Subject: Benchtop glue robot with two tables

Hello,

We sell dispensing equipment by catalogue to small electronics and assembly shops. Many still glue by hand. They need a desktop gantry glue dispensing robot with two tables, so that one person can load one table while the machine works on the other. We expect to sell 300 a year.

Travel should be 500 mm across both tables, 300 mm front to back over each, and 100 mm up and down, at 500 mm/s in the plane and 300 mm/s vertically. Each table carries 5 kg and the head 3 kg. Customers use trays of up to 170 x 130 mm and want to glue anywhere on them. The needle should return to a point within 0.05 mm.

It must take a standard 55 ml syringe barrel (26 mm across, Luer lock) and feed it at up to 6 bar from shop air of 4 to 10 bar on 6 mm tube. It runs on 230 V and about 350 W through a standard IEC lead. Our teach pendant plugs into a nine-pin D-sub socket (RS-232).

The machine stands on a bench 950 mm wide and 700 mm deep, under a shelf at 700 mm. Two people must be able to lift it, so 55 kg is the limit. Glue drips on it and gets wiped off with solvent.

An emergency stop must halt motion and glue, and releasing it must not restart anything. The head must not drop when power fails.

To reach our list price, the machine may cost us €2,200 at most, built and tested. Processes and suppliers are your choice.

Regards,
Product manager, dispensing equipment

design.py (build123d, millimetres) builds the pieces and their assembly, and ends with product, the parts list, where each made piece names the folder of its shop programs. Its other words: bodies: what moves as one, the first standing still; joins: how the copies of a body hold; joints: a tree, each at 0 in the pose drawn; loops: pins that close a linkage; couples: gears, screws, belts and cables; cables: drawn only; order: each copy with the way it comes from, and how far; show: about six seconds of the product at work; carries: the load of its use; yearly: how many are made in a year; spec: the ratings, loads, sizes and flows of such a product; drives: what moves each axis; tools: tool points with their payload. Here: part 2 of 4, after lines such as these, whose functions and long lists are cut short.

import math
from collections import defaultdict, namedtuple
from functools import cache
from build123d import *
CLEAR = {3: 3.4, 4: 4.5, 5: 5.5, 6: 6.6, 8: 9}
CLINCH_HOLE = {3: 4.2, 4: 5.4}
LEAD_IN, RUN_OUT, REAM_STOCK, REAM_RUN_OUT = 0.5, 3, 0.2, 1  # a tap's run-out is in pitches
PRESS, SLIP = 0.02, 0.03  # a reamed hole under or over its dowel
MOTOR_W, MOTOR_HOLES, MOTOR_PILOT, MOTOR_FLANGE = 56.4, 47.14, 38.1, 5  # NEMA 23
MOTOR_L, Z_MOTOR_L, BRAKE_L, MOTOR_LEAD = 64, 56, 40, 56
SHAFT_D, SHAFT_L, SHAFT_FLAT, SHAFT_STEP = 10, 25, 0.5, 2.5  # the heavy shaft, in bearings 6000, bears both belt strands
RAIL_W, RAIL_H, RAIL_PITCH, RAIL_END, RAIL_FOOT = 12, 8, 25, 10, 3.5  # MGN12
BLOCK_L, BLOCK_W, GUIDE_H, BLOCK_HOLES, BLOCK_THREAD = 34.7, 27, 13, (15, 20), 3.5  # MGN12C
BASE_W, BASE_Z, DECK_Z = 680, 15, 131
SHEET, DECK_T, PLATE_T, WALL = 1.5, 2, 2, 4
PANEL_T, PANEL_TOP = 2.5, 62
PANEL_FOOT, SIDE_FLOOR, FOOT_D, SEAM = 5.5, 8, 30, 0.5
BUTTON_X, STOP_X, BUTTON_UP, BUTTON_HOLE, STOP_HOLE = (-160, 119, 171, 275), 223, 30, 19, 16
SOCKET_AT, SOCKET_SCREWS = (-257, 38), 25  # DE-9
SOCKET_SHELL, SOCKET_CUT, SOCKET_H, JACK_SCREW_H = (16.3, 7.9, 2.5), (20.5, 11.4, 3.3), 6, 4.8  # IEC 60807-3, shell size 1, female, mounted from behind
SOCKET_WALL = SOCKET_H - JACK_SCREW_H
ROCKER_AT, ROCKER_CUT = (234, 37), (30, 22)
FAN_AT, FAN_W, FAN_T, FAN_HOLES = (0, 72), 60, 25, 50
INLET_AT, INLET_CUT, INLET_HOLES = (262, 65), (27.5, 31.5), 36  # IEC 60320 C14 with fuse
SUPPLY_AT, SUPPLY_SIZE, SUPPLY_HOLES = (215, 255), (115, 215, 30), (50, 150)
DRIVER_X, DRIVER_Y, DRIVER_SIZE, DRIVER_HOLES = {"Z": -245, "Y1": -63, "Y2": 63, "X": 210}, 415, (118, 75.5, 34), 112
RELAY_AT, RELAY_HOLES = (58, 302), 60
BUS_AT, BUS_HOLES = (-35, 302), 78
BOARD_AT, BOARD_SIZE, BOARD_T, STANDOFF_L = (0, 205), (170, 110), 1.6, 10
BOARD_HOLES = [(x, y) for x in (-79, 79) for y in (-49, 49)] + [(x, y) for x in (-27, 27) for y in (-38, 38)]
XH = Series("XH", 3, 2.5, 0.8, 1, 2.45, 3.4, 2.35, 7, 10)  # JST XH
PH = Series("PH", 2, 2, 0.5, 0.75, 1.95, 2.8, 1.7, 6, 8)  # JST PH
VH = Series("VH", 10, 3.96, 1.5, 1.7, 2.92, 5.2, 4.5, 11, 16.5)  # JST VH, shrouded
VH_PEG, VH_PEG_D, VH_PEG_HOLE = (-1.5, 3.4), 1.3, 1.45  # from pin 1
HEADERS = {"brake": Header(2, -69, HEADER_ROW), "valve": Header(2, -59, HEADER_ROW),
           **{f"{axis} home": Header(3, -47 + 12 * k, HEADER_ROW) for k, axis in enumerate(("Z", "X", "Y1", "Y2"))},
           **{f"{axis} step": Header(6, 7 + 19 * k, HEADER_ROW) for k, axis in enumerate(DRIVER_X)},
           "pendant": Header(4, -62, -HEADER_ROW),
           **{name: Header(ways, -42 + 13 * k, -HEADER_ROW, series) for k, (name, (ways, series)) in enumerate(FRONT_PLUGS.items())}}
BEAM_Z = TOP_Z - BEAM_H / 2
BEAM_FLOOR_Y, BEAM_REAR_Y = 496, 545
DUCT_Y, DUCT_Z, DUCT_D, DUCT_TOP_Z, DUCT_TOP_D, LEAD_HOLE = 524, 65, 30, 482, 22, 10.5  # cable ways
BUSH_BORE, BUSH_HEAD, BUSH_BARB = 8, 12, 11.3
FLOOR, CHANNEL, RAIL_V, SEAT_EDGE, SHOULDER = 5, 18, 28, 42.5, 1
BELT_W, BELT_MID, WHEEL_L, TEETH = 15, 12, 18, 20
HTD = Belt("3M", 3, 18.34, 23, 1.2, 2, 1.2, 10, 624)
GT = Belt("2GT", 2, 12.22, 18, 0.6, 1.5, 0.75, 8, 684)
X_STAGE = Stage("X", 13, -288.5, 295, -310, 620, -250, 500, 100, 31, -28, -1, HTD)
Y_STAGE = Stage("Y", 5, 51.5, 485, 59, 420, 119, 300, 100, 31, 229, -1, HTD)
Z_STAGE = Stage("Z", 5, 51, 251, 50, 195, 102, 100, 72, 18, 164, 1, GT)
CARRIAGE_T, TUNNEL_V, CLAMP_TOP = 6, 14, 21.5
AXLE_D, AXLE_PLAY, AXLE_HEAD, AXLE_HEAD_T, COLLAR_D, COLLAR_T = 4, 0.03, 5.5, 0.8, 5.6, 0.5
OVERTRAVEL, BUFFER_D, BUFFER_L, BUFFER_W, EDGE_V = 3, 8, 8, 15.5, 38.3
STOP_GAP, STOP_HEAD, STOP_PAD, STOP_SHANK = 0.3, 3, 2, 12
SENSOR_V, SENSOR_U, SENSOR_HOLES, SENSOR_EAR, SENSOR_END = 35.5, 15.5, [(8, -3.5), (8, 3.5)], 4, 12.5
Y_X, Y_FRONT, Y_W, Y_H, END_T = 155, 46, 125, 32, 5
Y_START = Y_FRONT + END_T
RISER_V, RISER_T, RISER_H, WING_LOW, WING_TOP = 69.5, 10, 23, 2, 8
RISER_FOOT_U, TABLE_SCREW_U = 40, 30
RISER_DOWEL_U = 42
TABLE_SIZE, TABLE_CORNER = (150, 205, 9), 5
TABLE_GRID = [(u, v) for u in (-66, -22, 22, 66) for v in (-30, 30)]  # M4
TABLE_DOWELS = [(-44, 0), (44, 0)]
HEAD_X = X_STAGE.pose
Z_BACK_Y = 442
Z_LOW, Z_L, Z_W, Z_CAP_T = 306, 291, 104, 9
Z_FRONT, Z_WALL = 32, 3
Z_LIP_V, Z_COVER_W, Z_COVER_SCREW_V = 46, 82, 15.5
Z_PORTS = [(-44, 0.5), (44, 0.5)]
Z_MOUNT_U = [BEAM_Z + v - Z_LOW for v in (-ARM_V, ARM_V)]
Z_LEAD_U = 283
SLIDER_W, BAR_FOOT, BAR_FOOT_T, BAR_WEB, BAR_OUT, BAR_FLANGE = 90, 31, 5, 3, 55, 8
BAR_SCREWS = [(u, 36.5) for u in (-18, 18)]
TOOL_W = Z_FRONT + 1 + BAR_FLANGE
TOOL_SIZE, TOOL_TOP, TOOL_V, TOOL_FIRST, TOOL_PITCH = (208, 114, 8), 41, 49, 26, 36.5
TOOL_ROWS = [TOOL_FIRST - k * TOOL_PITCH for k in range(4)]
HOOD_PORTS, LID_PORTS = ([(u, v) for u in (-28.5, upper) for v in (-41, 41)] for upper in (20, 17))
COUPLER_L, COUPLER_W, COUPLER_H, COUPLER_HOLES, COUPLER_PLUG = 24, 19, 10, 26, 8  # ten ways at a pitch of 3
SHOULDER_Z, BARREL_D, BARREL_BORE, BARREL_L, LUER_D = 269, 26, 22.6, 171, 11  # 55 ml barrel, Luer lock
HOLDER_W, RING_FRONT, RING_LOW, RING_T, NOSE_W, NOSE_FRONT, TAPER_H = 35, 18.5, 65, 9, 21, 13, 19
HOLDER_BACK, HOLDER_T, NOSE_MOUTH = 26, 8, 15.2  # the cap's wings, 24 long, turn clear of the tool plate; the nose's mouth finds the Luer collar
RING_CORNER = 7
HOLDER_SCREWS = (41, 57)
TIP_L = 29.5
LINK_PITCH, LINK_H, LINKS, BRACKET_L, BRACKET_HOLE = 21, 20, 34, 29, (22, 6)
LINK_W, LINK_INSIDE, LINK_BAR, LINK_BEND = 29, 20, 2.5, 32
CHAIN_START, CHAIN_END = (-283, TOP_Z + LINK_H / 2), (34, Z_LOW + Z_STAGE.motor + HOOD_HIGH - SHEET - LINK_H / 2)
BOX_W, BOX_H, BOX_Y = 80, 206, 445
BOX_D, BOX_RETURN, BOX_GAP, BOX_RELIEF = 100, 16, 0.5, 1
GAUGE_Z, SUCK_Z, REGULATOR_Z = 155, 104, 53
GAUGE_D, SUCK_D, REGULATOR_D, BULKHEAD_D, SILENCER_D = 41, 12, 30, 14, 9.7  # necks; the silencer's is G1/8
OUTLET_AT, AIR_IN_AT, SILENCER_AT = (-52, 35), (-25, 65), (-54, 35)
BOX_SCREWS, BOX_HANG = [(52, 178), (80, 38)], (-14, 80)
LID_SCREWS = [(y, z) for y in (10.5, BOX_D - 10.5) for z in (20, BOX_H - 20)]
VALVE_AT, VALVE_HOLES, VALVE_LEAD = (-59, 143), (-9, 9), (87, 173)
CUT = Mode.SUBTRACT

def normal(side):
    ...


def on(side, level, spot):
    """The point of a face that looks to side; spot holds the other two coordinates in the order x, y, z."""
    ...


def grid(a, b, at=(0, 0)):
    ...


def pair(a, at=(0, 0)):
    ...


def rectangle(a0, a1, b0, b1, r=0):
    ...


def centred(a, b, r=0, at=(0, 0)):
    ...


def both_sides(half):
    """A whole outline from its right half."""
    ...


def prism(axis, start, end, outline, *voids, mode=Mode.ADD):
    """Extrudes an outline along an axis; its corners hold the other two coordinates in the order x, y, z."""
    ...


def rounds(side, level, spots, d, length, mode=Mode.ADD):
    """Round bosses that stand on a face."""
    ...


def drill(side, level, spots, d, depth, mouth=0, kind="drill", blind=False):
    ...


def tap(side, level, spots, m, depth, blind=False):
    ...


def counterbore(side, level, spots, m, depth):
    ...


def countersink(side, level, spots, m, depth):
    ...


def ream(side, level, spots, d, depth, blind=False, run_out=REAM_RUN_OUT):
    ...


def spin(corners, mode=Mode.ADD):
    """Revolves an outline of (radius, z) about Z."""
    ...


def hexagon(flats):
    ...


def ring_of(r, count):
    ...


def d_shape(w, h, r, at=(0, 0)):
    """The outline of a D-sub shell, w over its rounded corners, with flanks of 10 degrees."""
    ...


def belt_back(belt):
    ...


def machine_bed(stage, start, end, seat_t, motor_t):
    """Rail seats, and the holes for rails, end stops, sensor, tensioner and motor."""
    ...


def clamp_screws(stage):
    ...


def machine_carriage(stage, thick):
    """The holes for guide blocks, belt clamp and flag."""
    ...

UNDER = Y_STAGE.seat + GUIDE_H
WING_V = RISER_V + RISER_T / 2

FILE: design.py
SADDLE_UNDER = [(52.5, 10.5), (44, UNDER), (TUNNEL_V, CLAMP_TOP)]  # half width and level of the steps below: over the bed, the block seats, the belt tunnel
SADDLE_OVER = [(52, 17), (58.5, WING_TOP)]  # where the steps above begin, and their level: under the cover's screw ports, the riser seats
SADDLE_SECTION = both_sides([SADDLE_UNDER[2], (TUNNEL_V, UNDER), SADDLE_UNDER[1], (SADDLE_UNDER[1][0], SADDLE_UNDER[0][1]), SADDLE_UNDER[0], (SADDLE_UNDER[0][0], WING_LOW), (WING_V, WING_LOW),
                             (WING_V, WING_TOP), SADDLE_OVER[1], (SADDLE_OVER[1][0], SADDLE_OVER[0][1]), SADDLE_OVER[0], (SADDLE_OVER[0][0], UNDER + CARRIAGE_T)])


@cache
def make_saddle():
    """Milled all over; its wings pass under the skirts of the cover."""
    with BuildPart() as saddle:
        prism("X", -Y_STAGE.length / 2, Y_STAGE.length / 2, SADDLE_SECTION)
        machine_carriage(Y_STAGE, CARRIAGE_T)
        countersink("-Z", WING_LOW, grid(2 * RISER_FOOT_U, 2 * RISER_V), 4, WING_TOP - WING_LOW)
    return saddle.part


@cache
def make_riser():
    """One riser of each pair carries two dowels, so that the table goes back where it was."""
    with BuildPart() as riser:
        prism("Z", 0, RISER_H, centred(Y_STAGE.length, RISER_T))
        tap("+Z", RISER_H, pair(2 * TABLE_SCREW_U), 4, 9, blind=True)
        ream("+Z", RISER_H, pair(2 * RISER_DOWEL_U), 4 - PRESS, 6, blind=True)
        tap("-Z", 0, pair(2 * RISER_FOOT_U), 4, 9, blind=True)
    return riser.part


TABLE_OUTLINE = centred(*TABLE_SIZE[:2], TABLE_CORNER)


@cache
def make_table():
    thick = TABLE_SIZE[2]
    with BuildPart() as table:
        prism("Z", 0, thick, TABLE_OUTLINE)
        counterbore("+Z", thick, grid(2 * TABLE_SCREW_U, 2 * RISER_V), 4, thick)
        tap("+Z", thick, TABLE_GRID, 4, thick)
        ream("+Z", thick, TABLE_DOWELS, 5, thick)
        ream("-Z", 0, pair(2 * RISER_DOWEL_U, (0, RISER_V)), 4 + SLIP, 4.5, blind=True)
    return table.part


# ================================================================ Z axis
Z_SECTION = both_sides([(Z_W / 2, -FLOOR, 1), (Z_W / 2, Z_FRONT, 2), (Z_LIP_V, Z_FRONT), (Z_LIP_V, Z_FRONT - Z_WALL), (Z_W / 2 - Z_WALL, Z_FRONT - Z_WALL),
                        (Z_W / 2 - Z_WALL, Z_STAGE.seat + SHOULDER, 2), (CHANNEL, Z_STAGE.seat + SHOULDER), (CHANNEL, 0)])
Z_MOUNT_SCREWS = [(u, v) for u in Z_MOUNT_U for v in (-EDGE_V, EDGE_V)]
Z_LEAD = (Z_LEAD_U, SENSOR_V - 2.5)
Z_HOOD_SCREWS = [(Z_STAGE.motor + u, v) for u, v in HOOD_PORTS]


@cache
def make_z_body():
    thick = Z_STAGE.seat + FLOOR
    with BuildPart() as body:
        prism("X", 0, Z_L, Z_SECTION)
        machine_bed(Z_STAGE, 0, Z_L, thick, thick + SHOULDER)
        counterbore("+Z", Z_STAGE.seat, Z_MOUNT_SCREWS, 4, thick)
        counterbore("+Z", Z_STAGE.seat + SHOULDER, Z_HOOD_SCREWS, 4, thick + SHOULDER)
        ream("-Z", -FLOOR, [(u, 0) for u in Z_MOUNT_U], 4 + SLIP, FLOOR)
        drill("+Z", Z_STAGE.seat, [Z_LEAD], LEAD_HOLE, thick)
        drill("+Z", Z_STAGE.seat, [Z_LEAD], BUSH_HEAD, thick - WALL, kind="recess", blind=True)
        drill("+Z", 0, [(BEAM_Z - Z_LOW + v, u) for u, v in clamp_screws(X_STAGE)], 7.5, FLOOR)  # the X belt clamp's screws come out through these
        for side, level in (("-X", 0), ("+X", Z_L)):
            tap(side, level, Z_PORTS, 4, 9, blind=True)
    return body.part


Z_CAP_OUTLINE = both_sides([(Z_W / 2, -FLOOR, 1), (Z_W / 2, Z_FRONT, 2), (Z_LIP_V, Z_FRONT), (Z_LIP_V - PLATE_T, Z_FRONT - PLATE_T, 4.5)])


@cache
def make_z_cap():
    with BuildPart() as cap:
        prism("Z", 0, Z_CAP_T, Z_CAP_OUTLINE)
        counterbore("+Z", Z_CAP_T, Z_PORTS, 4, Z_CAP_T)
        tap("+Y", Z_FRONT - PLATE_T, pair(2 * Z_COVER_SCREW_V, (0, Z_CAP_T / 2)), 3, 7, blind=True)
    return cap.part


Z_COVER_SCREWS = grid(Z_L + Z_CAP_T, 2 * Z_COVER_SCREW_V)


Z_COVER_OUTLINE = centred(Z_L + 2 * Z_CAP_T, Z_COVER_W, 1)


@cache
def make_z_cover():
    with BuildPart() as cover:
        prism("Z", 0, PLATE_T, Z_COVER_OUTLINE)
        drill("+Z", PLATE_T, Z_COVER_SCREWS, CLEAR[3], PLATE_T)
    return cover.part


@cache
def make_z_slider():
    """Joins the four Z blocks"""
    with BuildPart() as slider:
        prism("Z", UNDER, UNDER + CARRIAGE_T, centred(Z_STAGE.length, SLIDER_W))
        prism("Z", UNDER, CLAMP_TOP, rectangle(-Z_STAGE.length / 2, Z_STAGE.length / 2, *Z_TUNNEL), mode=CUT)
        machine_carriage(Z_STAGE, CARRIAGE_T)
        tap("+Z", UNDER + CARRIAGE_T, [(u, k * v) for u, v in BAR_SCREWS for k in (-1, 1)], 4, CARRIAGE_T)
    return slider.part


Z_TUNNEL = (-9, 14)
BAR_LOW, BAR_EDGE = UNDER + CARRIAGE_T, SLIDER_W / 2
BAR_SECTION = [(BAR_FOOT, BAR_LOW), (BAR_EDGE, BAR_LOW), (BAR_EDGE, TOOL_W - BAR_FLANGE), (BAR_OUT, TOOL_W - BAR_FLANGE), (BAR_OUT, TOOL_W),
               (BAR_EDGE - BAR_WEB, TOOL_W), (BAR_EDGE - BAR_WEB, BAR_LOW + BAR_FOOT_T), (BAR_FOOT, BAR_LOW + BAR_FOOT_T)]


@cache
def make_side_bar():
    """Its web runs in the slot beside the Z cover; it is tapped to serve on either side."""
    with BuildPart() as bar:
        prism("X", -Z_STAGE.length / 2, Z_STAGE.length / 2, BAR_SECTION)
        countersink("+Z", BAR_LOW + BAR_FOOT_T, BAR_SCREWS, 4, BAR_FOOT_T)
        tap("+Z", TOOL_W, [(k * u, TOOL_V) for u in TOOL_ROWS[:2] for k in (-1, 1)], 5, BAR_FLANGE)
    return bar.part


TOOL_OUTLINE = rectangle(TOOL_TOP - TOOL_SIZE[0], TOOL_TOP, -TOOL_SIZE[1] / 2, TOOL_SIZE[1] / 2, 4)
TOOL_HOLES = [(u, v) for u in TOOL_ROWS for v in (-TOOL_V, TOOL_V)]


@cache
def make_tool_plate():
    """Four rows of counterbores let it be set at three heights."""
    thick = TOOL_SIZE[2]
    with BuildPart() as plate:
        prism("Z", 0, thick, TOOL_OUTLINE)
        counterbore("+Z", thick, TOOL_HOLES, 5, thick)
        tap("+Z", thick, [(SHOULDER_Z + z - Z_LOW - Z_STAGE.pose, 0) for z in HOLDER_SCREWS], 4, thick)
    return plate.part


RING_OUTLINE = both_sides([(HOLDER_W / 2 - RING_CORNER, -RING_FRONT), (HOLDER_W / 2, RING_CORNER - RING_FRONT), (HOLDER_W / 2, HOLDER_BACK)])
HOLDER_OUTLINE = both_sides([(NOSE_W / 2, -RING_T), (NOSE_W / 2, 0, 8), (HOLDER_W / 2, TAPER_H, 8), (HOLDER_W / 2, RING_LOW + RING_T)])


@cache
def make_syringe_holder():
    """The barrel slides through the ring and stands on the nose; a screw in each clamps it."""
    front, back = -RING_FRONT, HOLDER_BACK
    with BuildPart() as holder:
        prism("Z", -RING_T, RING_LOW + RING_T, RING_OUTLINE)
        prism("Y", front, back, HOLDER_OUTLINE, mode=Mode.INTERSECT)
        prism("X", -HOLDER_W / 2, HOLDER_W / 2, [(front, -RING_T), (-NOSE_FRONT, -RING_T), (-NOSE_FRONT, 0), (back - HOLDER_T, 0), (back - HOLDER_T, RING_LOW), (front, RING_LOW)], mode=CUT)
        drill("+Z", RING_LOW + RING_T, [(0, 0)], BARREL_D + 0.2, RING_T, BARREL_D + 0.2 + 2 * LEAD_IN)
        drill("+Z", 0, [(0, 0)], LUER_D + 0.2, RING_T, NOSE_MOUTH)
        tap("-Y", front, [(0, RING_LOW + RING_T / 2)], 4, 8)
        tap("-Y", -NOSE_FRONT, [(0, -RING_T / 2)], 4, 10)
        countersink("-Y", back - HOLDER_T, [(0, z) for z in HOLDER_SCREWS], 4, HOLDER_T)
    return holder.part


# ================================================================ air box
BOX_FRONT_HOLES = [(GAUGE_Z, GAUGE_D + 0.5), (SUCK_Z, SUCK_D + 0.5), (REGULATOR_Z, REGULATOR_D + 0.5)]
BOX_TOP_HOLES = [(OUTLET_AT, BULKHEAD_D + 0.5), (BOX_HANG, CLINCH_HOLE[3])]
BOX_FLOOR_HOLES = [(AIR_IN_AT, BULKHEAD_D + 0.5), (SILENCER_AT, SILENCER_D + 0.5)]


@cache
def make_air_box():
    """A tray that lies against the column; front and rear have returns for the lid."""
    t, w, d, h = SHEET, BOX_W, BOX_D, BOX_H
    bend, edge, lid = 2 * t, t + BOX_GAP, t - BOX_W
    with BuildPart() as box:
        prism("Z", bend, h - bend, [(lid, BOX_RETURN), (lid, 0, bend), (0, 0, bend), (0, d, bend), (lid, d, bend), (lid, d - BOX_RETURN),
                                    (lid + t, d - BOX_RETURN), (lid + t, d - t, t), (-t, d - t, t), (-t, t, t), (lid + t, t, t), (lid + t, BOX_RETURN)])
        prism("Y", bend, d - bend, [(lid, 0), (0, 0, bend), (0, h, bend), (lid, h), (lid, h - t), (-t, h - t, t), (-t, t, t), (lid, t)])
        for y in (0, d - t):  # front and rear reach the full height
            prism("Y", y, y + t, rectangle(lid + bend + BOX_RELIEF, -bend - BOX_RELIEF, 0, h))
        for z in (0, h - t):  # top and floor close the corners
            prism("Z", z, z + t, rectangle(lid, -bend - BOX_RELIEF, edge, d - edge))
        for z, hole in BOX_FRONT_HOLES:
            drill("-Y", 0, [(-w / 2, z)], hole, t)
        for at, hole in BOX_TOP_HOLES:
            drill("+Z", h, [at], hole, t)
        for at, hole in BOX_FLOOR_HOLES:
            drill("-Z", 0, [at], hole, t)
        drill("+X", 0, BOX_SCREWS, CLEAR[4], t)
        drill("+X", 0, [VALVE_LEAD], BUSH_HEAD + SEAM, t)
        drill("+Y", d, [(VALVE_AT[0], VALVE_AT[1] + z) for z in VALVE_HOLES], CLEAR[3], t)
        drill("-X", lid, LID_SCREWS, CLINCH_HOLE[3], t)
    return box.part


@cache
def make_air_box_lid():
    """Closes the air box on the left"""
    with BuildPart() as lid:
        prism("Z", 0, SHEET, rectangle(0, BOX_D, 0, BOX_H, 1.5))
        drill("+Z", SHEET, LID_SCREWS, CLEAR[3], SHEET)
    return lid.part


def header_pins(ways, x, y, series):
    return [(x + (k - (ways - 1) / 2) * series.pitch, y) for k in range(ways)]


def header_peg(*header):
    x, y = header_pins(*header)[0]
    return x + VH_PEG[0], y + VH_PEG[1]


def header_kind(header):
    return f"{header.ways} way" if header.series is XH else f"{header.series.name} {header.ways} way"


@cache
def make_motion_board():
    """Four-axis controller"""
    with BuildPart() as board:
        prism("Z", 0, BOARD_T, centred(*BOARD_SIZE))
        drill("+Z", BOARD_T, BOARD_HOLES, 3.2, BOARD_T)
        for series in (XH, PH, VH):
            drill("+Z", BOARD_T, [pin for header in HEADERS.values() if header.series is series for pin in header_pins(*header)], series.hole, BOARD_T)
        drill("+Z", BOARD_T, [header_peg(*header) for header in HEADERS.values() if header.series is VH], VH_PEG_HOLE, BOARD_T)
    return board.part


# ================================================================ bought: fasteners
HEADS = {"ISO4762": {3: (5.5, 3, 2.5), 4: (7, 4, 3), 5: (8.5, 5, 4), 6: (10, 6, 5)}, "ISO7380": {3: (5.7, 1.65, 2), 4: (7.6, 2.2, 2.5)},
         "ISO7045": {3: (5.6, 2.4, 3), 4: (8, 3.1, 4.4)}, "ISO10642": {3: (6.72, 0, 2), 4: (8.96, 0, 2.5)}, "ISO4026": {4: (4, 0, 2)}, "ISO4017": {4: (7, 2.8, 7)}}
KINDS = {"Cap": "ISO4762", "Button": "ISO7380", "Pan": "ISO7045", "Countersunk": "ISO10642", "Set": "ISO4026", "Hexagon": "ISO4017"}


@cache
def make_screw(kind, m, length):
    across, high, key = HEADS[KINDS[kind]][m]
    r, rim = m / 2, across / 2
    head = {"Cap": [(r, 0), (rim, 0), (rim, high, 0.1 * m)], "Button": [(r, 0), (rim, 0), (rim, 0.2 * high), (0.62 * rim, high, 0.7 * m)],
            "Pan": [(r, 0), (rim, 0), (rim, high, 0.6 * high)], "Countersunk": [(r, r - rim), (rim, 0)], "Set": [(r, 0)], "Hexagon": [(r, high)]}[kind]
    with BuildPart() as screw:
        spin([(0, -length), (r - 0.1 * m, -length), (r, 0.1 * m - length), *head, (0, high)])
        if kind == "Hexagon":
            prism("Z", 0, high, hexagon(key))
        for recess in {"Pan": [centred(key, 0.25 * m), centred(0.25 * m, key)], "Hexagon": []}.get(kind, [hexagon(key)]):
            prism("Z", high - 0.38 * m, high, recess, mode=CUT)
    return screw.part


@cache
def make_nut(d, flats, high):
    corner = flats / math.sqrt(3)
    with BuildPart() as nut:
        spin([(d / 2, 0), (flats / 2 - 0.1, 0), (corner + 0.1, 0.2 * high), (corner + 0.1, 0.8 * high), (flats / 2 - 0.1, high), (d / 2, high)])
        prism("Z", 0, high, hexagon(flats), mode=Mode.INTERSECT)
    return nut.part


@cache
def make_ring(bore, outside, width):
    with BuildPart() as ring:
        spin(rectangle(bore / 2, outside / 2, 0, width))
    return ring.part


@cache
def make_pin(d, length):
    with BuildPart() as pin:
        spin([(0, 0), (0.4 * d, 0), (d / 2, 0.1 * d), (d / 2, length - 0.1 * d), (0.4 * d, length), (0, length)])
    return pin.part


@cache
def make_clinch_nut(m):
    body, high = {3: (6.3, 1.5), 4: (7.9, 2)}[m]
    with BuildPart() as nut:
        spin([(m / 2, -0.9), (CLINCH_HOLE[m] / 2, -0.9), (CLINCH_HOLE[m] / 2, 0), (body / 2, 0), (body / 2, high), (m / 2, high)])
    return nut.part


@cache
def make_foot():
    """Rubber, with a steel stud"""
    with BuildPart() as foot:
        spin([(0, -BASE_Z), (FOOT_D / 2, -BASE_Z, 2), (FOOT_D / 2, 0), (4, 0), (4, 20), (0, 20)])
    return foot.part


# ================================================================ bought: drives and guides
def rail_outline(play=0):
    r = RAIL_W / 2 + play
    return both_sides([(r, 0), (r, 4.6 + play), (r - 1, 5.6), (r, 6.6 - play), (r, RAIL_H + play)])


@cache
def make_rail(length):
    holes = [(u, 0) for u in range(RAIL_END, length, RAIL_PITCH)]
    with BuildPart() as rail:
        prism("X", 0, length, rail_outline())
        drill("+Z", RAIL_H, holes, 3.5, RAIL_H)
        drill("+Z", RAIL_H, holes, 6, RAIL_H - RAIL_FOOT)
    return rail.part


@cache
def make_guide_block():
    with BuildPart() as block:
        prism("X", -10.85, 10.85, rectangle(-BLOCK_W / 2, BLOCK_W / 2, 3, GUIDE_H))
        prism("X", -BLOCK_L / 2, BLOCK_L / 2, rectangle(-BLOCK_W / 2 + 0.3, BLOCK_W / 2 - 0.3, 3, GUIDE_H - 0.4))  # end caps with wipers
        prism("X", -BLOCK_L / 2, BLOCK_L / 2, rail_outline(0.03), mode=CUT)
        tap("+Z", GUIDE_H, grid(*BLOCK_HOLES), 3, BLOCK_THREAD)
    return block.part


def motor_case(length):
    """The front face lies at z = 0; behind the flange the corners are open for the screws."""
    half, notch = MOTOR_W / 2, 19
    corner = [(half, notch, 1), (notch, notch, 4), (notch, half, 1)]
    waist = [(a * c - b * s, a * s + b * c, r) for c, s in ((1, 0), (0, 1), (-1, 0), (0, -1)) for a, b, r in corner]
    prism("Z", -MOTOR_FLANGE, 0, centred(MOTOR_W, MOTOR_W, 4.6))
    prism("Z", -length, -MOTOR_FLANGE, waist)
    rounds("+Z", 0, [(0, 0)], MOTOR_PILOT - 0.05, 1.6)
    drill("+Z", 0, grid(MOTOR_HOLES, MOTOR_HOLES), 5, MOTOR_FLANGE)
    drill("+Z", 1.6, [(0, 0)], SHAFT_D + 0.06, length - 1)
    drill("+Z", -11, [(0, 0)], 36, length - 22)


MOTOR_SOCKET = Location(Plane((MOTOR_W / 2 + 4 - XH.top, 0, -MOTOR_LEAD), (0, 1, 0), (1, 0, 0)))  # keyed, JST XH


@cache
def make_motor():
    with BuildPart() as motor:
        motor_case(MOTOR_L)
        prism("X", MOTOR_W / 2, MOTOR_W / 2 + 1, centred(13, 7, at=(0, -MOTOR_LEAD)))
        with Locations(MOTOR_SOCKET):
            add(make_plug(4), mode=CUT)
    return motor.part


Z_LEAD_UP, Z_OUTLET, BRAKE_R = CHAIN_END[1] - Z_LOW - Z_STAGE.motor, 42, 25


@cache
def make_z_motor():
    with BuildPart() as motor:
        motor_case(Z_MOTOR_L)
        drill("-Z", -Z_MOTOR_L, [(0, 0)], SHAFT_D + 0.06, 5)
        prism("Z", -Z_OUTLET - 6, 6 - Z_OUTLET, rectangle(MOTOR_W / 2, Z_LEAD_UP + 5, -6, 6, 1))  # lead outlet
    return motor.part


@cache
def make_z_brake():
    """Spring-applied; it comes on the Z motor's rear."""
    with BuildPart() as brake:
        spin([(0, 0), (BRAKE_R, 0), (BRAKE_R, -BRAKE_L, 2), (0, -BRAKE_L)])
        drill("+Z", 0, [(0, 0)], SHAFT_D + 0.06, 25)
        rounds("+Y", BRAKE_R - 1, [(0, Z_BACK_Y + Z_MOTOR_L - DUCT_Y - 5)], 7, 4)  # lead outlet
    return brake.part


@cache
def make_rotor(length, belt, tail=-4):
    """Its end is turned to the pulley's bore, and has a flat for the set screw."""
    r, seat = SHAFT_D / 2, belt.bore / 2
    step = [(r, SHAFT_STEP), (seat, SHAFT_STEP)] * (seat < r)
    with BuildPart() as rotor:
        spin([(0, -length - tail), (r, -length - tail), (r, 11.2 - length), (17.7, 11.2 - length), (17.7, -11.2), (r, -11.2), *step, (seat, SHAFT_L - LEAD_IN), (seat - LEAD_IN, SHAFT_L), (0, SHAFT_L)])
        prism("Z", 3, SHAFT_L, rectangle(seat - SHAFT_FLAT, SHAFT_D, -r, r), mode=CUT)
    return rotor.part


HUB_L = 5.5
SET_SCREW_Z = -WHEEL_L / 2 - 2.25


def toothed_wheel(belt, bore, hub=0):
    end, r, rim, groove = WHEEL_L / 2, belt.wheel_d / 2, belt.flange_d / 2, 0.6 * belt.pitch
    spin([(bore / 2, -end - hub), (rim, -end - hub), (rim, 1 - end), (r, 1 - end), (r, end - 1), (rim, end - 1), (rim, end), (bore / 2, end)])
    drill("+Z", end - 1, ring_of(r - belt.depth + groove / 2, TEETH), groove, WHEEL_L - 2)


@cache
def make_pulley(belt):
    with BuildPart() as pulley:
        toothed_wheel(belt, belt.bore, HUB_L)
        tap("+X", belt.flange_d / 2, [(0, SET_SCREW_Z)], 4, belt.flange_d / 2)
    return pulley.part


@cache
def make_idler(belt):
    """Toothed like the pulley, so that the belt has one pitch radius on both; it comes with its two ball bearings."""
    with BuildPart() as idler:
        toothed_wheel(belt, COLLAR_D + 0.2)
    return idler.part


@cache
def make_idler_sleeve():
    """The idler's inner rings with their spacer and collars, which are captive in it."""
    end = WHEEL_L / 2 + COLLAR_T
    with BuildPart() as sleeve:
        spin([(AXLE_D / 2 + 0.3, -end), (COLLAR_D / 2, -end), (COLLAR_D / 2, end), (AXLE_D / 2, end), (AXLE_D / 2, 0.3 - end)])
    return sleeve.part


@cache
def make_belt(stage):
    span = stage.motor - stage.idler
    with BuildPart() as belt:
        with BuildSketch():
            SlotCenterToCenter(span, 2 * belt_back(stage.belt))
            SlotCenterToCenter(span, stage.belt.wheel_d, mode=CUT)
        extrude(amount=BELT_W / 2, both=True)
    return belt.part


@cache
def make_buffer():
    """Takes a loaded slide at top speed, 1 J, in about 3 mm."""
    with BuildPart() as buffer:
        spin([(0, -6), (1.5, -6), (1.5, 0), (BUFFER_D / 2, 0), (BUFFER_D / 2, BUFFER_L, 0.5), (0, BUFFER_L)])
    return buffer.part


@cache
def make_stop_bolt():
    """Its pad, whose face lies at z = 0, takes the loaded Z slide at top speed, 0.2 J, and the motor's 188 N in 0.7 mm."""
    head = -STOP_PAD - STOP_HEAD
    with BuildPart() as bolt:
        spin([(0, head - STOP_SHANK), (1.5, head - STOP_SHANK), (1.5, head), (BUFFER_D / 2, head), (BUFFER_D / 2, 0, 0.5), (0, 0)])
        prism("Z", head, -STOP_PAD, hexagon(BUFFER_D + 0.1))
    return bolt.part


@cache
def make_home_sensor():
    with BuildPart() as sensor:
        prism("X", -3.5, 3.5, both_sides([(6.7, 0), (6.7, 15), (2.5, 15), (2.5, 6)]))
        prism("Z", 0, SENSOR_EAR, rectangle(3.5, SENSOR_END, -6.7, 6.7))
        drill("+Z", SENSOR_EAR, SENSOR_HOLES, 3.2, SENSOR_EAR)
    return sensor.part


# ================================================================ bought: drag chain
def cheeks(outline, inner, outer, mode=Mode.ADD):
    for side in (-1, 1):
        prism("Y", side * inner, side * outer, outline, mode=mode)


def eye_end(reach):
    """The outer cheeks, with the eyes that take the last link's pins at the origin."""
    r = LINK_H / 2
    cheeks([(-r, -r, r), (reach, -r), (reach, r), (-r, r, r)], LINK_W / 2 - 2, LINK_W / 2)
    drill("+Y", LINK_W / 2, [(0, 0)], 7.2, LINK_W)


def pin_end(x, reach):
    """The inner cheeks, with their pins at x."""
    r, face = LINK_H / 2, LINK_W / 2 - 2.2
    cheeks([(x - reach, -r), (x + r, -r, r), (x + r, r, r), (x - reach, r)], LINK_INSIDE / 2, face)
    for side, level in (("+Y", face), ("-Y", -face)):
        rounds(side, level, [(x, 0)], LINK_H + 0.6, 3, mode=CUT)
        rounds(side, level, [(x, 0)], 7, 1.7)


@cache
def make_chain_link():
    r, middle = LINK_H / 2, LINK_PITCH / 2
    with BuildPart() as link:
        prism("X", middle - 4.5, middle + 4.5, centred(LINK_W, LINK_H), centred(LINK_INSIDE, LINK_H - 2 * LINK_BAR))
        for side, level in (("+Y", LINK_INSIDE / 2), ("-Y", -LINK_INSIDE / 2)):
            rounds(side, level, [(0, 0)], LINK_H + 0.6, (LINK_W - LINK_INSIDE) / 2 - 2, mode=CUT)
        eye_end(middle + 4.5)
        pin_end(LINK_PITCH, middle)
    return link.part


def bracket_tail(way):
    """The tapered cheeks, the floor and the open strain-relief comb of an end bracket."""
    r = LINK_H / 2
    cheeks([(way * 10.3, -r), (way * BRACKET_L, -r), (way * BRACKET_L, 1), (way * 10.3, r)], LINK_INSIDE / 2, LINK_W / 2)
    prism("X", way * 10.3, way * BRACKET_L, rectangle(-LINK_W / 2, LINK_W / 2, -r, LINK_BAR - r))
    drill("-Z", -r, [(way * BRACKET_HOLE[0], k * BRACKET_HOLE[1]) for k in (-1, 1)], CLEAR[3], LINK_BAR)
    prism("X", way * 13 - 2, way * 13 + 2, rectangle(-LINK_INSIDE / 2, LINK_INSIDE / 2, LINK_BAR - r, 5))
    for across, d in ((-5, 5), (0, 3), (5, 3)):
        prism("X", way * 13 - 2, way * 13 + 2, rectangle(across - d / 2, across + d / 2, -d / 2, r, d / 2), mode=CUT)


@cache
def make_chain_anchor():
    with BuildPart() as bracket:
        bracket_tail(-1)
        pin_end(0, 11)
    return bracket.part


@cache
def make_chain_driver():
    with BuildPart() as bracket:
        bracket_tail(1)
        (x, y), floor = BRACKET_HOLE, LINK_BAR - LINK_H / 2
        prism("Z", floor, floor + LINK_BAR, centred(10, LINK_INSIDE, at=(x, 0)), *[[(x + a, k * y + b) for a, b in hexagon(5.7)] for k in (-1, 1)])  # nut pockets
        eye_end(11)
    return bracket.part


# ================================================================ bought: controls; z = 0 is the panel's face
BUTTON_STROKE, STOP_STROKE, ROCKER_SWING = 2, 2.5, 20

@cache
def make_button():
    with BuildPart() as button:
        spin([(0, -30), (8, -30), (8, -18), (BUTTON_HOLE / 2, -18), (BUTTON_HOLE / 2, 0), (11, 0), (11, 0.6), (9, 2), (7.4, 2), (7.4, -2 - BUTTON_STROKE), (3.05, -2 - BUTTON_STROKE), (3.05, -12), (0, -12)])
    return button.part


@cache
def make_button_cap():
    with BuildPart() as cap:
        spin([(0, -8), (3, -8), (3, -2), (7, -2), (7, 2, 0.5), (0, 2)])
    return cap.part


@cache
def make_stop_switch():
    with BuildPart() as switch:
        spin([(0, -32), (7, -32), (7, -14), (STOP_HOLE / 2, -14), (STOP_HOLE / 2, 0), (11.5, 0), (11.5, 5, 1), (5, 5), (5, -6), (0, -6)])
    return switch.part


@cache
def make_stop_mushroom():
    with BuildPart() as head:
        spin([(0, -2), (4.9, -2), (4.9, 5 + STOP_STROKE), (12, 5 + STOP_STROKE), (16, 11, 1), (16, 16.5, 2), (8, 18.5, 20), (0, 18.5)])
    return head.part


ROCKER_TABS = grid(20, 11)


@cache
def make_rocker_switch():
    w, h = ROCKER_CUT
    with BuildPart() as switch:
        prism("Z", 0, 2.5, centred(33, 26, 1))
        prism("Z", -19, 0, centred(w - 0.2, h - 0.2, 2))
        prism("Y", -4, 4, both_sides([(w / 2 - 0.2, -9), (w / 2 + 0.4, -PANEL_T)]))  # snap wings
        prism("Z", -9, 2.5, centred(24, 19, 0.5), mode=CUT)
        drill("+Y", h / 2, [(0, 0)], 2.6, h)
        for at in ROCKER_TABS:
            prism("Z", -28, -19, centred(3, 7, at=at))
    return switch.part


@cache
def make_rocker():
    with BuildPart() as rocker:
        prism("Y", -9.2, 9.2, [(-10.5, -4), (11, -3), (11.6, 1), (10.5, 7, 0.5), (0, 3.5, 15), (-11.5, 3, 0.5)])
        rounds("+Y", -10.5, [(0, 0)], 2.5, 21)
    return rocker.part


INSERT_OUTLINE = d_shape(SOCKET_SHELL[0] - 0.8, SOCKET_SHELL[1] - 0.8, SOCKET_SHELL[2] - 0.4)


@cache
def make_pendant_socket():
    """For the teach pendant, an accessory that is plugged in only to teach, or for a computer: RS-232 and 5 V."""
    with BuildPart() as socket:
        prism("Z", -SOCKET_WALL - 3, -SOCKET_WALL, centred(30.8, 12.5, 1))
        prism("Z", -14, -SOCKET_WALL, d_shape(19.3, 10.7, 2.5))
        prism("Z", -SOCKET_WALL, JACK_SCREW_H, d_shape(*SOCKET_SHELL), INSERT_OUTLINE)
        drill("+Z", -SOCKET_WALL, pair(SOCKET_SCREWS), 2.85, 3)  # 4-40 UNC
    return socket.part


@cache
def make_socket_insert():
    with BuildPart() as insert:
        prism("Z", -SOCKET_WALL, JACK_SCREW_H, INSERT_OUTLINE)
        drill("+Z", JACK_SCREW_H, [(2.77 * k, 1.42) for k in range(-2, 3)] + [(2.77 * (k + 0.5), -1.42) for k in range(-2, 2)], 1.3, 5)
    return insert.part


@cache
def make_jack_screw():
    with BuildPart() as screw:
        prism("Z", 0, JACK_SCREW_H, hexagon(4.75))
        rounds("-Z", 0, [(0, 0)], 2.85, 6)
        drill("+Z", JACK_SCREW_H, [(0, 0)], 2.85, 4)
    return screw.part


# ================================================================ bought: electrics
INLET_TABS = {"L": (-7, -4), "N": (7, -4), "PE": (0, 6)}


@cache
def make_mains_inlet():
    with BuildPart() as inlet:
        prism("Z", 0, 3, centred(44, 35, 5))
        prism("Z", -20, 0, centred(INLET_CUT[0] - 0.5, INLET_CUT[1] - 0.5, 1))
        prism("Z", -14, 3, both_sides([(12.2, -3, 1), (12.2, 8), (7, 13.3)]), mode=CUT)
        for at in ((-7, 3), (7, 3), (0, 7)):
            prism("Z", -14, 0, centred(2, 4, at=at))
        prism("Z", 3, 4, centred(24, 8, 1, (0, -10)))  # fuse drawer
        for at in INLET_TABS.values():
            prism("Z", -28, -20, centred(3, 6, at=at))
        drill("+Z", 3, pair(INLET_HOLES), CLEAR[3], 3)
    return inlet.part


@cache
def make_fan():
    with BuildPart() as fan:
        prism("Z", 0, FAN_T, centred(FAN_W, FAN_W, 4))
        drill("+Z", FAN_T, [(0, 0)], FAN_W - 3, FAN_T)
        for strut in (centred(FAN_W, 3), centred(3, FAN_W)):
            prism("Z", 0, 3, strut)
        rounds("+Z", 0, [(0, 0)], 26, 4)
        drill("+Z", FAN_T, grid(FAN_HOLES, FAN_HOLES), CLEAR[4], FAN_T)
    return fan.part


@cache
def make_fan_wheel():
    with BuildPart() as wheel:
        spin([(0, 4), (13, 4), (13, FAN_T - 1, 2), (0, FAN_T - 1)])
        with Locations((0, 0, 14)), PolarLocations(18, 7):
            Box(17, 1.2, 16, rotation=(35, 0, 0))
    return wheel.part


SUPPLY_STRIP = 18
SUPPLY_TERMINALS = {name: (9.5 * (k - 4), 7 - SUPPLY_SIZE[1] / 2) for k, name in enumerate(("+V1", "+V2", "+V3", "-V1", "-V2", "-V3", "PE", "N", "L"))}


@cache
def make_power_supply():
    w, d, h = SUPPLY_SIZE
    with BuildPart() as supply:
        prism("X", -w / 2, w / 2, [(-d / 2, 0), (d / 2, 0), (d / 2, h), (15 - d / 2, h), (15 - d / 2, 8), (-d / 2, 8)])
        prism("Z", 8, SUPPLY_STRIP + 4, rectangle(-44, 44, 1 - d / 2, 13 - d / 2))
        for at in SUPPLY_TERMINALS.values():
            prism("Z", SUPPLY_STRIP, SUPPLY_STRIP + 4, centred(8, 10, at=at), mode=CUT)
        drill("+Z", h, [(10, 55)], 56, 1.5)  # its own fan
        tap("-Z", 0, grid(*SUPPLY_HOLES), 4, 6)
    return supply.part


DRIVER_PLUGS, DRIVER_PLUG_Z, FLANGE_T = {"step": (-34, 24), "power": (14, 11), "motor": (36, 21)}, 26, 4
DRIVER_PLUG_Y = 6 - DRIVER_SIZE[1] / 2


@cache
def make_stepper_driver():
    w, d, h = DRIVER_SIZE
    with BuildPart() as driver:
        prism("Z", 0, FLANGE_T, centred(w, d, 2))
        prism("X", 8 - w / 2, w / 2 - 8, [(-d / 2, 0), (d / 2, 0), (d / 2, h, 2), (13 - d / 2, h, 2), (13 - d / 2, 14), (-d / 2, 14)])
        for x, wide in DRIVER_PLUGS.values():
            prism("Z", 14, DRIVER_PLUG_Z, centred(wide, 9, 1, (x, DRIVER_PLUG_Y)))
        for y in range(-14, 31, 8):
            prism("Z", h - 4, h, centred(w, 4, at=(0, y)), mode=CUT)  # cooling ribs
        drill("+Z", FLANGE_T, pair(DRIVER_HOLES), CLEAR[3], FLANGE_T)
    return driver.part


RELAY_TABS, RELAY_TOP = {"common": (15, -8), "contact": (15, 8), "coil": (-17, 0)}, 36


@cache
def make_relay():
    with BuildPart() as relay:
        prism("Z", 0, FLANGE_T, centred(RELAY_HOLES + 9, 18, 3))
        prism("Z", 0, RELAY_TOP - 7, centred(50, 34, 1.5))
        for at in RELAY_TABS.values():
            prism("Z", RELAY_TOP - 7, RELAY_TOP, centred(4, 8, at=at))
        drill("+Z", FLANGE_T, pair(RELAY_HOLES), CLEAR[3], FLANGE_T)
    return relay.part


BUS_WAYS, BUS_ROW, BUS_TOP, FUSE_SIZE = [11 * k - 27.5 for k in range(6)], 17, 16, (3.8, 11)


@cache
def make_fuse_block():
    """Feeds and the minus bar in the front row, fuses in the middle, each way's plus and minus in the rear row."""
    with BuildPart() as block:
        prism("Z", 0, FLANGE_T, centred(BUS_HOLES + 9, 24, 2))
        prism("Z", 0, BUS_TOP + 4, centred(68, 2 * BUS_ROW + 16, 2))
        for x in BUS_WAYS:
            prism("Z", BUS_TOP - 4, BUS_TOP + 4, centred(*FUSE_SIZE, at=(x, 0)), mode=CUT)
            for y in (-BUS_ROW, BUS_ROW):
                prism("Z", BUS_TOP, BUS_TOP + 4, centred(9, 13, at=(x, y)), mode=CUT)
        drill("+Z", FLANGE_T, pair(BUS_HOLES), CLEAR[3], FLANGE_T)
    return block.part


@cache
def make_blade_fuse():
    with BuildPart() as fuse:
        prism("Z", BUS_TOP - 4, BUS_TOP + 12, centred(*FUSE_SIZE))
    return fuse.part


@cache
def make_head_coupler():
    """Its flange lies under the Z hood's top, at z = 0; the plug comes from +x."""
    with BuildPart() as coupler:
        prism("Z", -(LINK_H - COUPLER_H) / 2, 0, centred(8, COUPLER_HOLES + 8, 2))
        prism("X", -COUPLER_L / 2, COUPLER_L / 2, centred(COUPLER_W, COUPLER_H, 1, (0, -LINK_H / 2)))
        add(make_head_plug(), mode=CUT)
        tap("+Z", 0, [(0, -COUPLER_HOLES / 2), (0, COUPLER_HOLES / 2)], 3, (LINK_H - COUPLER_H) / 2)
    return coupler.part


@cache
def make_head_plug():
    start, end = COUPLER_L / 2 - COUPLER_PLUG, COUPLER_L / 2 + COUPLER_PLUG
    with BuildPart() as plug:
        prism("X", start, end, centred(COUPLER_W - 3, COUPLER_H - 3, at=(0, -LINK_H / 2)))
        prism("X", start, end, centred(3, 2, at=(2, 1.5 - (LINK_H + COUPLER_H) / 2)))  # key and latch
    return plug.part


@cache
def make_snap_bush(grip):
    """Its head lies on z = 0; four barbed fingers catch behind a wall of up to grip. It is split, and goes round a lead whose plug has passed the hole."""
    r, bore, catch = LEAD_HOLE / 2 - 0.05, BUSH_BORE / 2, -grip - 0.3
    with BuildPart() as bush:
        spin([(bore, 2, 0.8), (BUSH_HEAD / 2, 2, 0.8), (BUSH_HEAD / 2, 0), (r, 0), (r, catch), (BUSH_BARB / 2, catch), (r - 0.3, catch - 2.5), (bore, catch - 2.5)])
        for slit in (centred(BUSH_HEAD, 1.5), centred(1.5, BUSH_HEAD)):
            prism("Z", catch - 2.5, -0.5, slit, mode=CUT)
        prism("Z", -0.5, 2, centred(BUSH_HEAD / 2 + 1, 0.6, at=(BUSH_HEAD / 4, 0)), mode=CUT)
    return bush.part


@cache
def make_wire_saddle():
    with BuildPart() as saddle:
        prism("Z", 0, 1, centred(31, 18, 2))
        prism("Y", -2.5, 2.5, both_sides([(15.5, 0), (15.5, 34, 4)]), both_sides([(13.5, 1), (13.5, 32, 2)]))
    return saddle.part


LUG_T, LUG_L = 0.8, 16


@cache
def make_earth_lug():
    with BuildPart() as lug:
        prism("Z", 0, LUG_T, [(-4, -4, 4), (10, -4), (10, 4), (-4, 4, 4)])
        prism("X", 8, LUG_L, rectangle(-2.5, 2.5, 0, 4, 1.5))
        drill("+Z", LUG_T, [(0, 0)], 4.3, LUG_T)
    return lug.part


@cache
def make_header(ways, series=XH):
    pins = header_pins(ways, 0, 0, series)
    half = pins[-1][0] + series.end
    with BuildPart() as header:
        prism("Z", 0, series.high, rectangle(-half, half, -series.front, series.back))
        prism("Z", 2, series.high, rectangle(0.8 - half, half - 0.8, 0.8 - series.front, series.back - 0.8), mode=CUT)
        prism("Z", 3, series.high, rectangle(-0.8, 0.8, 0, series.back), mode=CUT)  # key
        rounds("-Z", 0, pins, series.pin, 3.4)
        if series is VH:
            rounds("-Z", 0, [header_peg(ways, 0, 0, series)], VH_PEG_D, BOARD_T)
    return header.part


@cache
def make_plug(ways, series=XH):
    half = header_pins(ways, 0, 0, series)[-1][0] + series.end - 0.85
    with BuildPart() as plug:
        prism("Z", 2, series.top, rectangle(-half, half, 0.85 - series.front, series.back - 0.85))
        prism("Z", 3, series.top, rectangle(-0.7, 0.7, 0, series.back - 0.05))
    return plug.part


# ================================================================ bought: air; z = 0 is the panel's face
@cache
def make_gauge():
    with BuildPart() as case:
        spin([(0, -40), (5, -40), (5, -25), (GAUGE_D / 2, -25), (GAUGE_D / 2, 0), (23, 0), (23, 6, 3), (18, 6), (18, -2), (0, -2)])
    return case.part


@cache
def make_gauge_dial():
    with BuildPart() as dial:
        spin([(0, -2), (18, -2), (18, 1), (0.75, 1), (0.75, 3), (0, 3)])
        with BuildSketch(Plane.XY.offset(1)):
            with PolarLocations(15.5, 21, -45, 270, endpoint=True):
                Rectangle(2, 0.4)
            with PolarLocations(14.5, 6, -45, 270, endpoint=True):
                Rectangle(4, 0.7)
        extrude(amount=-0.3, mode=CUT)
    return dial.part


@cache
def make_gauge_hand():
    with BuildPart() as hand:
        prism("Z", 2, 2.5, [(-8, -1.8), (-4, -0.9), (15, -0.25), (15, 0.25), (-4, 0.9), (-8, 1.8)])
        rounds("+Z", 1.3, [(0, 0)], 4, 1.7)
        drill("+Z", 3, [(0, 0)], 1.5, 2)
    return hand.part


@cache
def make_gauge_window():
    with BuildPart() as window:
        spin(rectangle(0, 18, 4, 5))
    return window.part


@cache
def make_needle_valve():
    with BuildPart() as valve:
        prism("Z", -19, -SHEET, centred(30, 16, 3))
        rounds("+Z", -SHEET, [(0, 0)], SUCK_D, 9)
        rounds("-Z", -19, pair(18), 10, 8)  # push-in ports
        drill("+Z", 7.5, [(0, 0)], 6.05, 12)
    return valve.part


@cache
def make_needle_knob():
    with BuildPart() as knob:
        spin([(0, -4.5), (3, -4.5), (3, 9), (7, 9), (7, 17, 1), (0, 17)])
        drill("+Z", 17, ring_of(7.2, 18), 1, 8)
        prism("Z", 15.5, 17, centred(15, 1.2), mode=CUT)
    return knob.part


REGULATOR_PORT = 26


@cache
def make_regulator():
    with BuildPart() as body:
        prism("Z", -37, -SHEET, centred(40, 40, 5))
        rounds("+Z", -SHEET, [(0, 0)], REGULATOR_D, 9)
        for x, y in ((REGULATOR_PORT, 0), (-REGULATOR_PORT, 0), (0, REGULATOR_PORT)):  # push-in elbows: in, out, gauge
            prism("Z", -30, -19, centred(13 if x else 10, 13 if y else 10, 2, (x * 0.95, y * 0.95)))
            rounds("-Z", -30, [(x, y)], 9, 7)
        drill("+Z", 7.5, [(0, 0)], 10.05, 15)
    return body.part


@cache
def make_regulator_knob():
    with BuildPart() as knob:
        spin([(0, -7.5), (5, -7.5), (5, 7.5), (15, 7.5), (15, 30, 3), (0, 30)])
        drill("+Z", 30, ring_of(16.1, 12), 3, 17)
    return knob.part


@cache
def make_ring_nut(d, outside, high):
    with BuildPart() as nut:
        spin([(d / 2, 0), (outside / 2, 0), (outside / 2, high, 1), (d / 2, high)])
        drill("+Z", high, ring_of(outside / 2 + 0.5, 12), 2.4, high - 1)
    return nut.part


def bulkhead(flats, high):
    prism("Z", 0, high, hexagon(flats))
    rounds("-Z", 0, [(0, 0)], BULKHEAD_D, 16)


@cache
def make_air_outlet():
    with BuildPart() as fitting:
        bulkhead(19, 6)
        spin([(0, 6), (4.5, 6), (4.5, 9), (6, 9), (6, 12, 0.5), (0, 12)])
        drill("+Z", 12, [(0, 0)], 3, 28)
    return fitting.part


@cache
def make_air_inlet():
    """For 6 mm tube."""
    with BuildPart() as fitting:
        bulkhead(16, 6)
        spin([(0, 6), (5, 6), (5, 10), (6.5, 10), (6.5, 13, 0.5), (3, 13), (3, 7), (0, 7)])
        drill("-Z", -16, [(0, 0)], 4.5, 29)
        drill("-Z", -16, [(0, 0)], 6, 12)
    return fitting.part


BRANCH_PORT, BRANCH_H = 4.2, 22


@cache
def make_air_branch():
    """Its stem plugs into the air inlet"""
    with BuildPart() as branch:
        spin([(0, -12), (3, -12), (3, 0), (4.2, 0), (4.2, 6), (0, 6)])
        prism("Z", 6, BRANCH_H, centred(2 * BRANCH_PORT + 9, 9, 4.5))
        drill("-Z", -12, [(0, 0)], 4, 20)
        prism("Z", 7, 10, centred(2 * BRANCH_PORT + 5, 5, 2.5), mode=CUT)
        drill("+Z", BRANCH_H, pair(2 * BRANCH_PORT), 3, 13)
    return branch.part


@cache
def make_silencer():
    with BuildPart() as silencer:
        prism("Z", 0, 6, hexagon(13))
        spin([(0, -8), (SILENCER_D / 2, -8), (SILENCER_D / 2, 7.5, 1), (0, 7.5)])
    return silencer.part


@cache
def make_venturi():
    """The silencer screws into its exhaust and clamps it to the floor of the box"""
    with BuildPart() as venturi:
        prism("Z", 0, 19, centred(22, 22, 2))
        rounds("+Y", 11, pair(10, (0, 10)), 9, 7)
        drill("-Z", 0, [(0, 0)], SILENCER_D, 9)
    return venturi.part


VALVE_SOCKET = Location(Plane((5, VALVE_LEAD[0] + SHEET - BOX_D, VALVE_LEAD[1] - VALVE_AT[1]), (0, 1, 0), (1, 0, 0)))  # keyed, JST XH


@cache
def make_solenoid_valve():
    """It lies on the rear wall at y = 0: ports P and A in front, R below"""
    with BuildPart() as valve:
        prism("Z", -15, 15, rectangle(-11, 11, -22, 0, 1))
        prism("Z", 15, 43, rectangle(-11, 11, -21, -1, 4))  # coil
        rounds("+Z", 43, [(0, -11)], 12, 4)
        with Locations(VALVE_SOCKET):
            add(make_plug(2), mode=CUT)
        rounds("-Y", -22, [(0, -7), (0, 7)], 10, 5)
        rounds("-Z", -15, [(0, -11)], 10, 6)
        tap("+Y", 0, [(0, z) for z in VALVE_HOLES], 3, 6)
    return valve.part


CLIP_OUT, CLIP_DOWN = 10, 9


@cache
def make_tube_clip():
    """Grips the air tube behind the Z hood"""
    with BuildPart() as clip:
        prism("Y", -4, 4, [(5, 0), (5, 1.5), (-5, 1.5), (-5, CLIP_OUT + 4, 3.5), (-CLIP_DOWN - 4, CLIP_OUT + 4, 3.5), (-CLIP_DOWN - 4, 0)])
        drill("+Y", 4, [(-CLIP_DOWN, CLIP_OUT)], 4, 8)
        drill("+Z", 1.5, [(0, 0)], CLEAR[4], 1.5)
    return clip.part


# ================================================================ bought: syringe; z = 0 is the barrel's shoulder
EAR_T = 2.5


@cache
def make_barrel():
    r, bore = BARREL_D / 2, BARREL_BORE / 2
    with BuildPart() as barrel:
        rounds("-Z", BARREL_L, [(0, 0)], 40, EAR_T)
        prism("Z", 0, BARREL_L, centred(42, 28), mode=Mode.INTERSECT)
        spin([(0, -9), (LUER_D / 2, -9), (LUER_D / 2, 0), (9.5, 0), (r, 9, 6), (r, BARREL_L), (0, BARREL_L)])
        spin([(0, -9), (1, -9), (1, 1.5), (8.3, 1.5), (bore, 9.5), (bore, BARREL_L), (0, BARREL_L)], mode=CUT)
        spin(rectangle(2, 3.9, -9, -2), mode=CUT)  # Luer lock
    return barrel.part


@cache
def make_piston():
    r = BARREL_BORE / 2
    with BuildPart() as piston:
        spin([(0, 1.5), (8.3, 1.5), (r, 9.5), (r, 22), (r - 1, 22), (r - 1, 9.8), (7.6, 2.5), (0, 2.5)])
    return piston.part


@cache
def make_tip():
    with BuildPart() as tip:
        spin([(2, -2), (3.9, -2), (3.9, -13), (2.8, -14), (0.6, -TIP_L), (0.25, -TIP_L), (2, -13)])
    return tip.part


@cache
def make_barrel_cap():
    """z = 0 is the barrel's rim; a quarter turn puts its hooks under the barrel's ears."""
    plug = BARREL_BORE / 2 - 0.15
    with BuildPart() as cap:
        spin([(20.3, 0), (20.3, -EAR_T), (14.5, -EAR_T), (14.5, -8), (24, -8, 1), (24, 3, 3), (17, 7.5, 12), (3.5, 10), (3.5, 17), (5, 17, 0.5), (5, 24, 1), (3, 24), (3, 27), (0, 27), (0, 0)])
        prism("Z", -8, 27, both_sides([(8, -15, 12), (24.5, -8), (24.5, 8), (8, 15, 12)]), mode=Mode.INTERSECT)
        prism("Z", -8, 0, centred(29, 40), mode=CUT)
        spin([(0, 0), (plug, 0), (plug, -5), (9.7, -5), (9.7, -7.8), (plug, -7.8), (plug, -10, 0.5), (0, -10)])
        drill("+Z", 27, [(0, 0)], 2.5, 37)
    return cap.part


@cache
def make_cap_seal():
    with BuildPart() as seal:
        Torus(10.5, 1)
    return seal.part


# ================================================================ where each copy stands, in the order of assembly
places, bodies, joins, joints, couples, drives = defaultdict(list), defaultdict(list, frame=[]), [], [], [], []
WORLD, FLIP = Location(), Rot(180, 0, 0)


def frame(origin, x_dir, z_dir):
    return Plane(origin, x_dir, z_dir).location


def point(at, *p):
    return (at * Pos(*p)).position


def facing(at, side, level, spots):
    """Places on a face, each with its z along the face's normal."""
    return [at * Plane(on(side, level, s), z_dir=normal(side)).location for s in spots]


def copies(name, spots, body="frame"):
    names = []
    for spot in spots if isinstance(spots, list) else [spots]:
        places[name].append(spot)
        names.append(f"{name}-{len(places[name])}")
    bodies[body] += names
    return names


def put(names, at, side, travel=40):
    return {"put": names, "from": [round(c, 6) for c in point(at, *normal(side)) - at.position], "travel": travel}


def fit(name, at, side="+Z", body="frame", travel=40):
    """One copy, or the parts of one bought unit, brought in along an axis of their own."""
    return put([c for n in name.split(" + ") for c in copies(n, at, body)], at, side, travel)


def screw_in(kind, m, length, at, side, level, spots, body="frame", travel=0):
    return put(copies(f"{kind} screw M{m}x{length}", facing(at, side, level, spots), body), at, side, travel or length + 8)


def press_in(name, into, at, side, level, spots, body="frame", travel=15, come=None):
    names = copies(name, facing(at, side, level, spots), body)
    joins.extend([n, into, "press"] for n in names)
    return put(names, at, come or side, travel)


def snap_bush(grip, into, at, side, level, spots, body="frame"):
    names = copies(f"Snap bush {grip}", facing(at, side, level, spots), body)
    joins.extend([n, into, "snap"] for n in names)
    return put(names, at, side, 12)


def wire_saddles(onto, side, level, spots):
    names = copies("Wire saddle", [frame(on(side, level, s), RIGHT, normal(side)) for s in spots])
    joins.extend([n, base, "glue"] for n, base in zip(names, onto))
    return put(names, WORLD, side)


def washers(at, side, level, spots, body="frame"):
    return put(copies("Washer M4", facing(at, side, level, spots), body), at, side)


def dowels(size, into, at, side, level, spots, body="frame"):
    """Pressed to the floor of their blind holes, which lies at level."""
    return press_in(f"Dowel {size}", into, at, side, level, spots, body)


def group(name, steps, at, side, travel):
    return [{"group": name, "steps": steps}, put(["@" + name], at, side, travel)]


def last(name):
    return f"{name}-{len(places[name])}"


def control(unit, part, name, at, kind, stroke=0, axis=(0, 0, 1)):
    """The moving part of a bought switch or valve."""
    moving, fixed = copies(part, at, name), last(unit)
    joints.append({"name": name, "type": kind, "on": "frame", "moves": name, "at": list(at.position), "axis": list(point(at, *axis) - at.position),
                   "holds_by": [fixed, *moving], **({"range": sorted((0, stroke))} if stroke else {})})
    return moving


UP, FRONT, BACK, RIGHT, LEFT = (0, 0, 1), (0, -1, 0), (0, 1, 0), (1, 0, 0), (-1, 0, 0)
FRAMES = {"X": frame((0, BEAM_FLOOR_Y, BEAM_Z), RIGHT, FRONT), "Z": frame((HEAD_X, Z_BACK_Y - FLOOR, Z_LOW), UP, FRONT),
          "Y1": frame((-Y_X, Y_START, DECK_Z + FLOOR), BACK, UP), "Y2": frame((Y_X, Y_START, DECK_Z + FLOOR), BACK, UP)}
HOLDING, RUNNING, SPEED = {HTD: 1.5, GT: 1.2}, {HTD: 0.9, GT: 0.7}, {HTD: 500, GT: 300}  # N m at rest and at top speed; mm/s
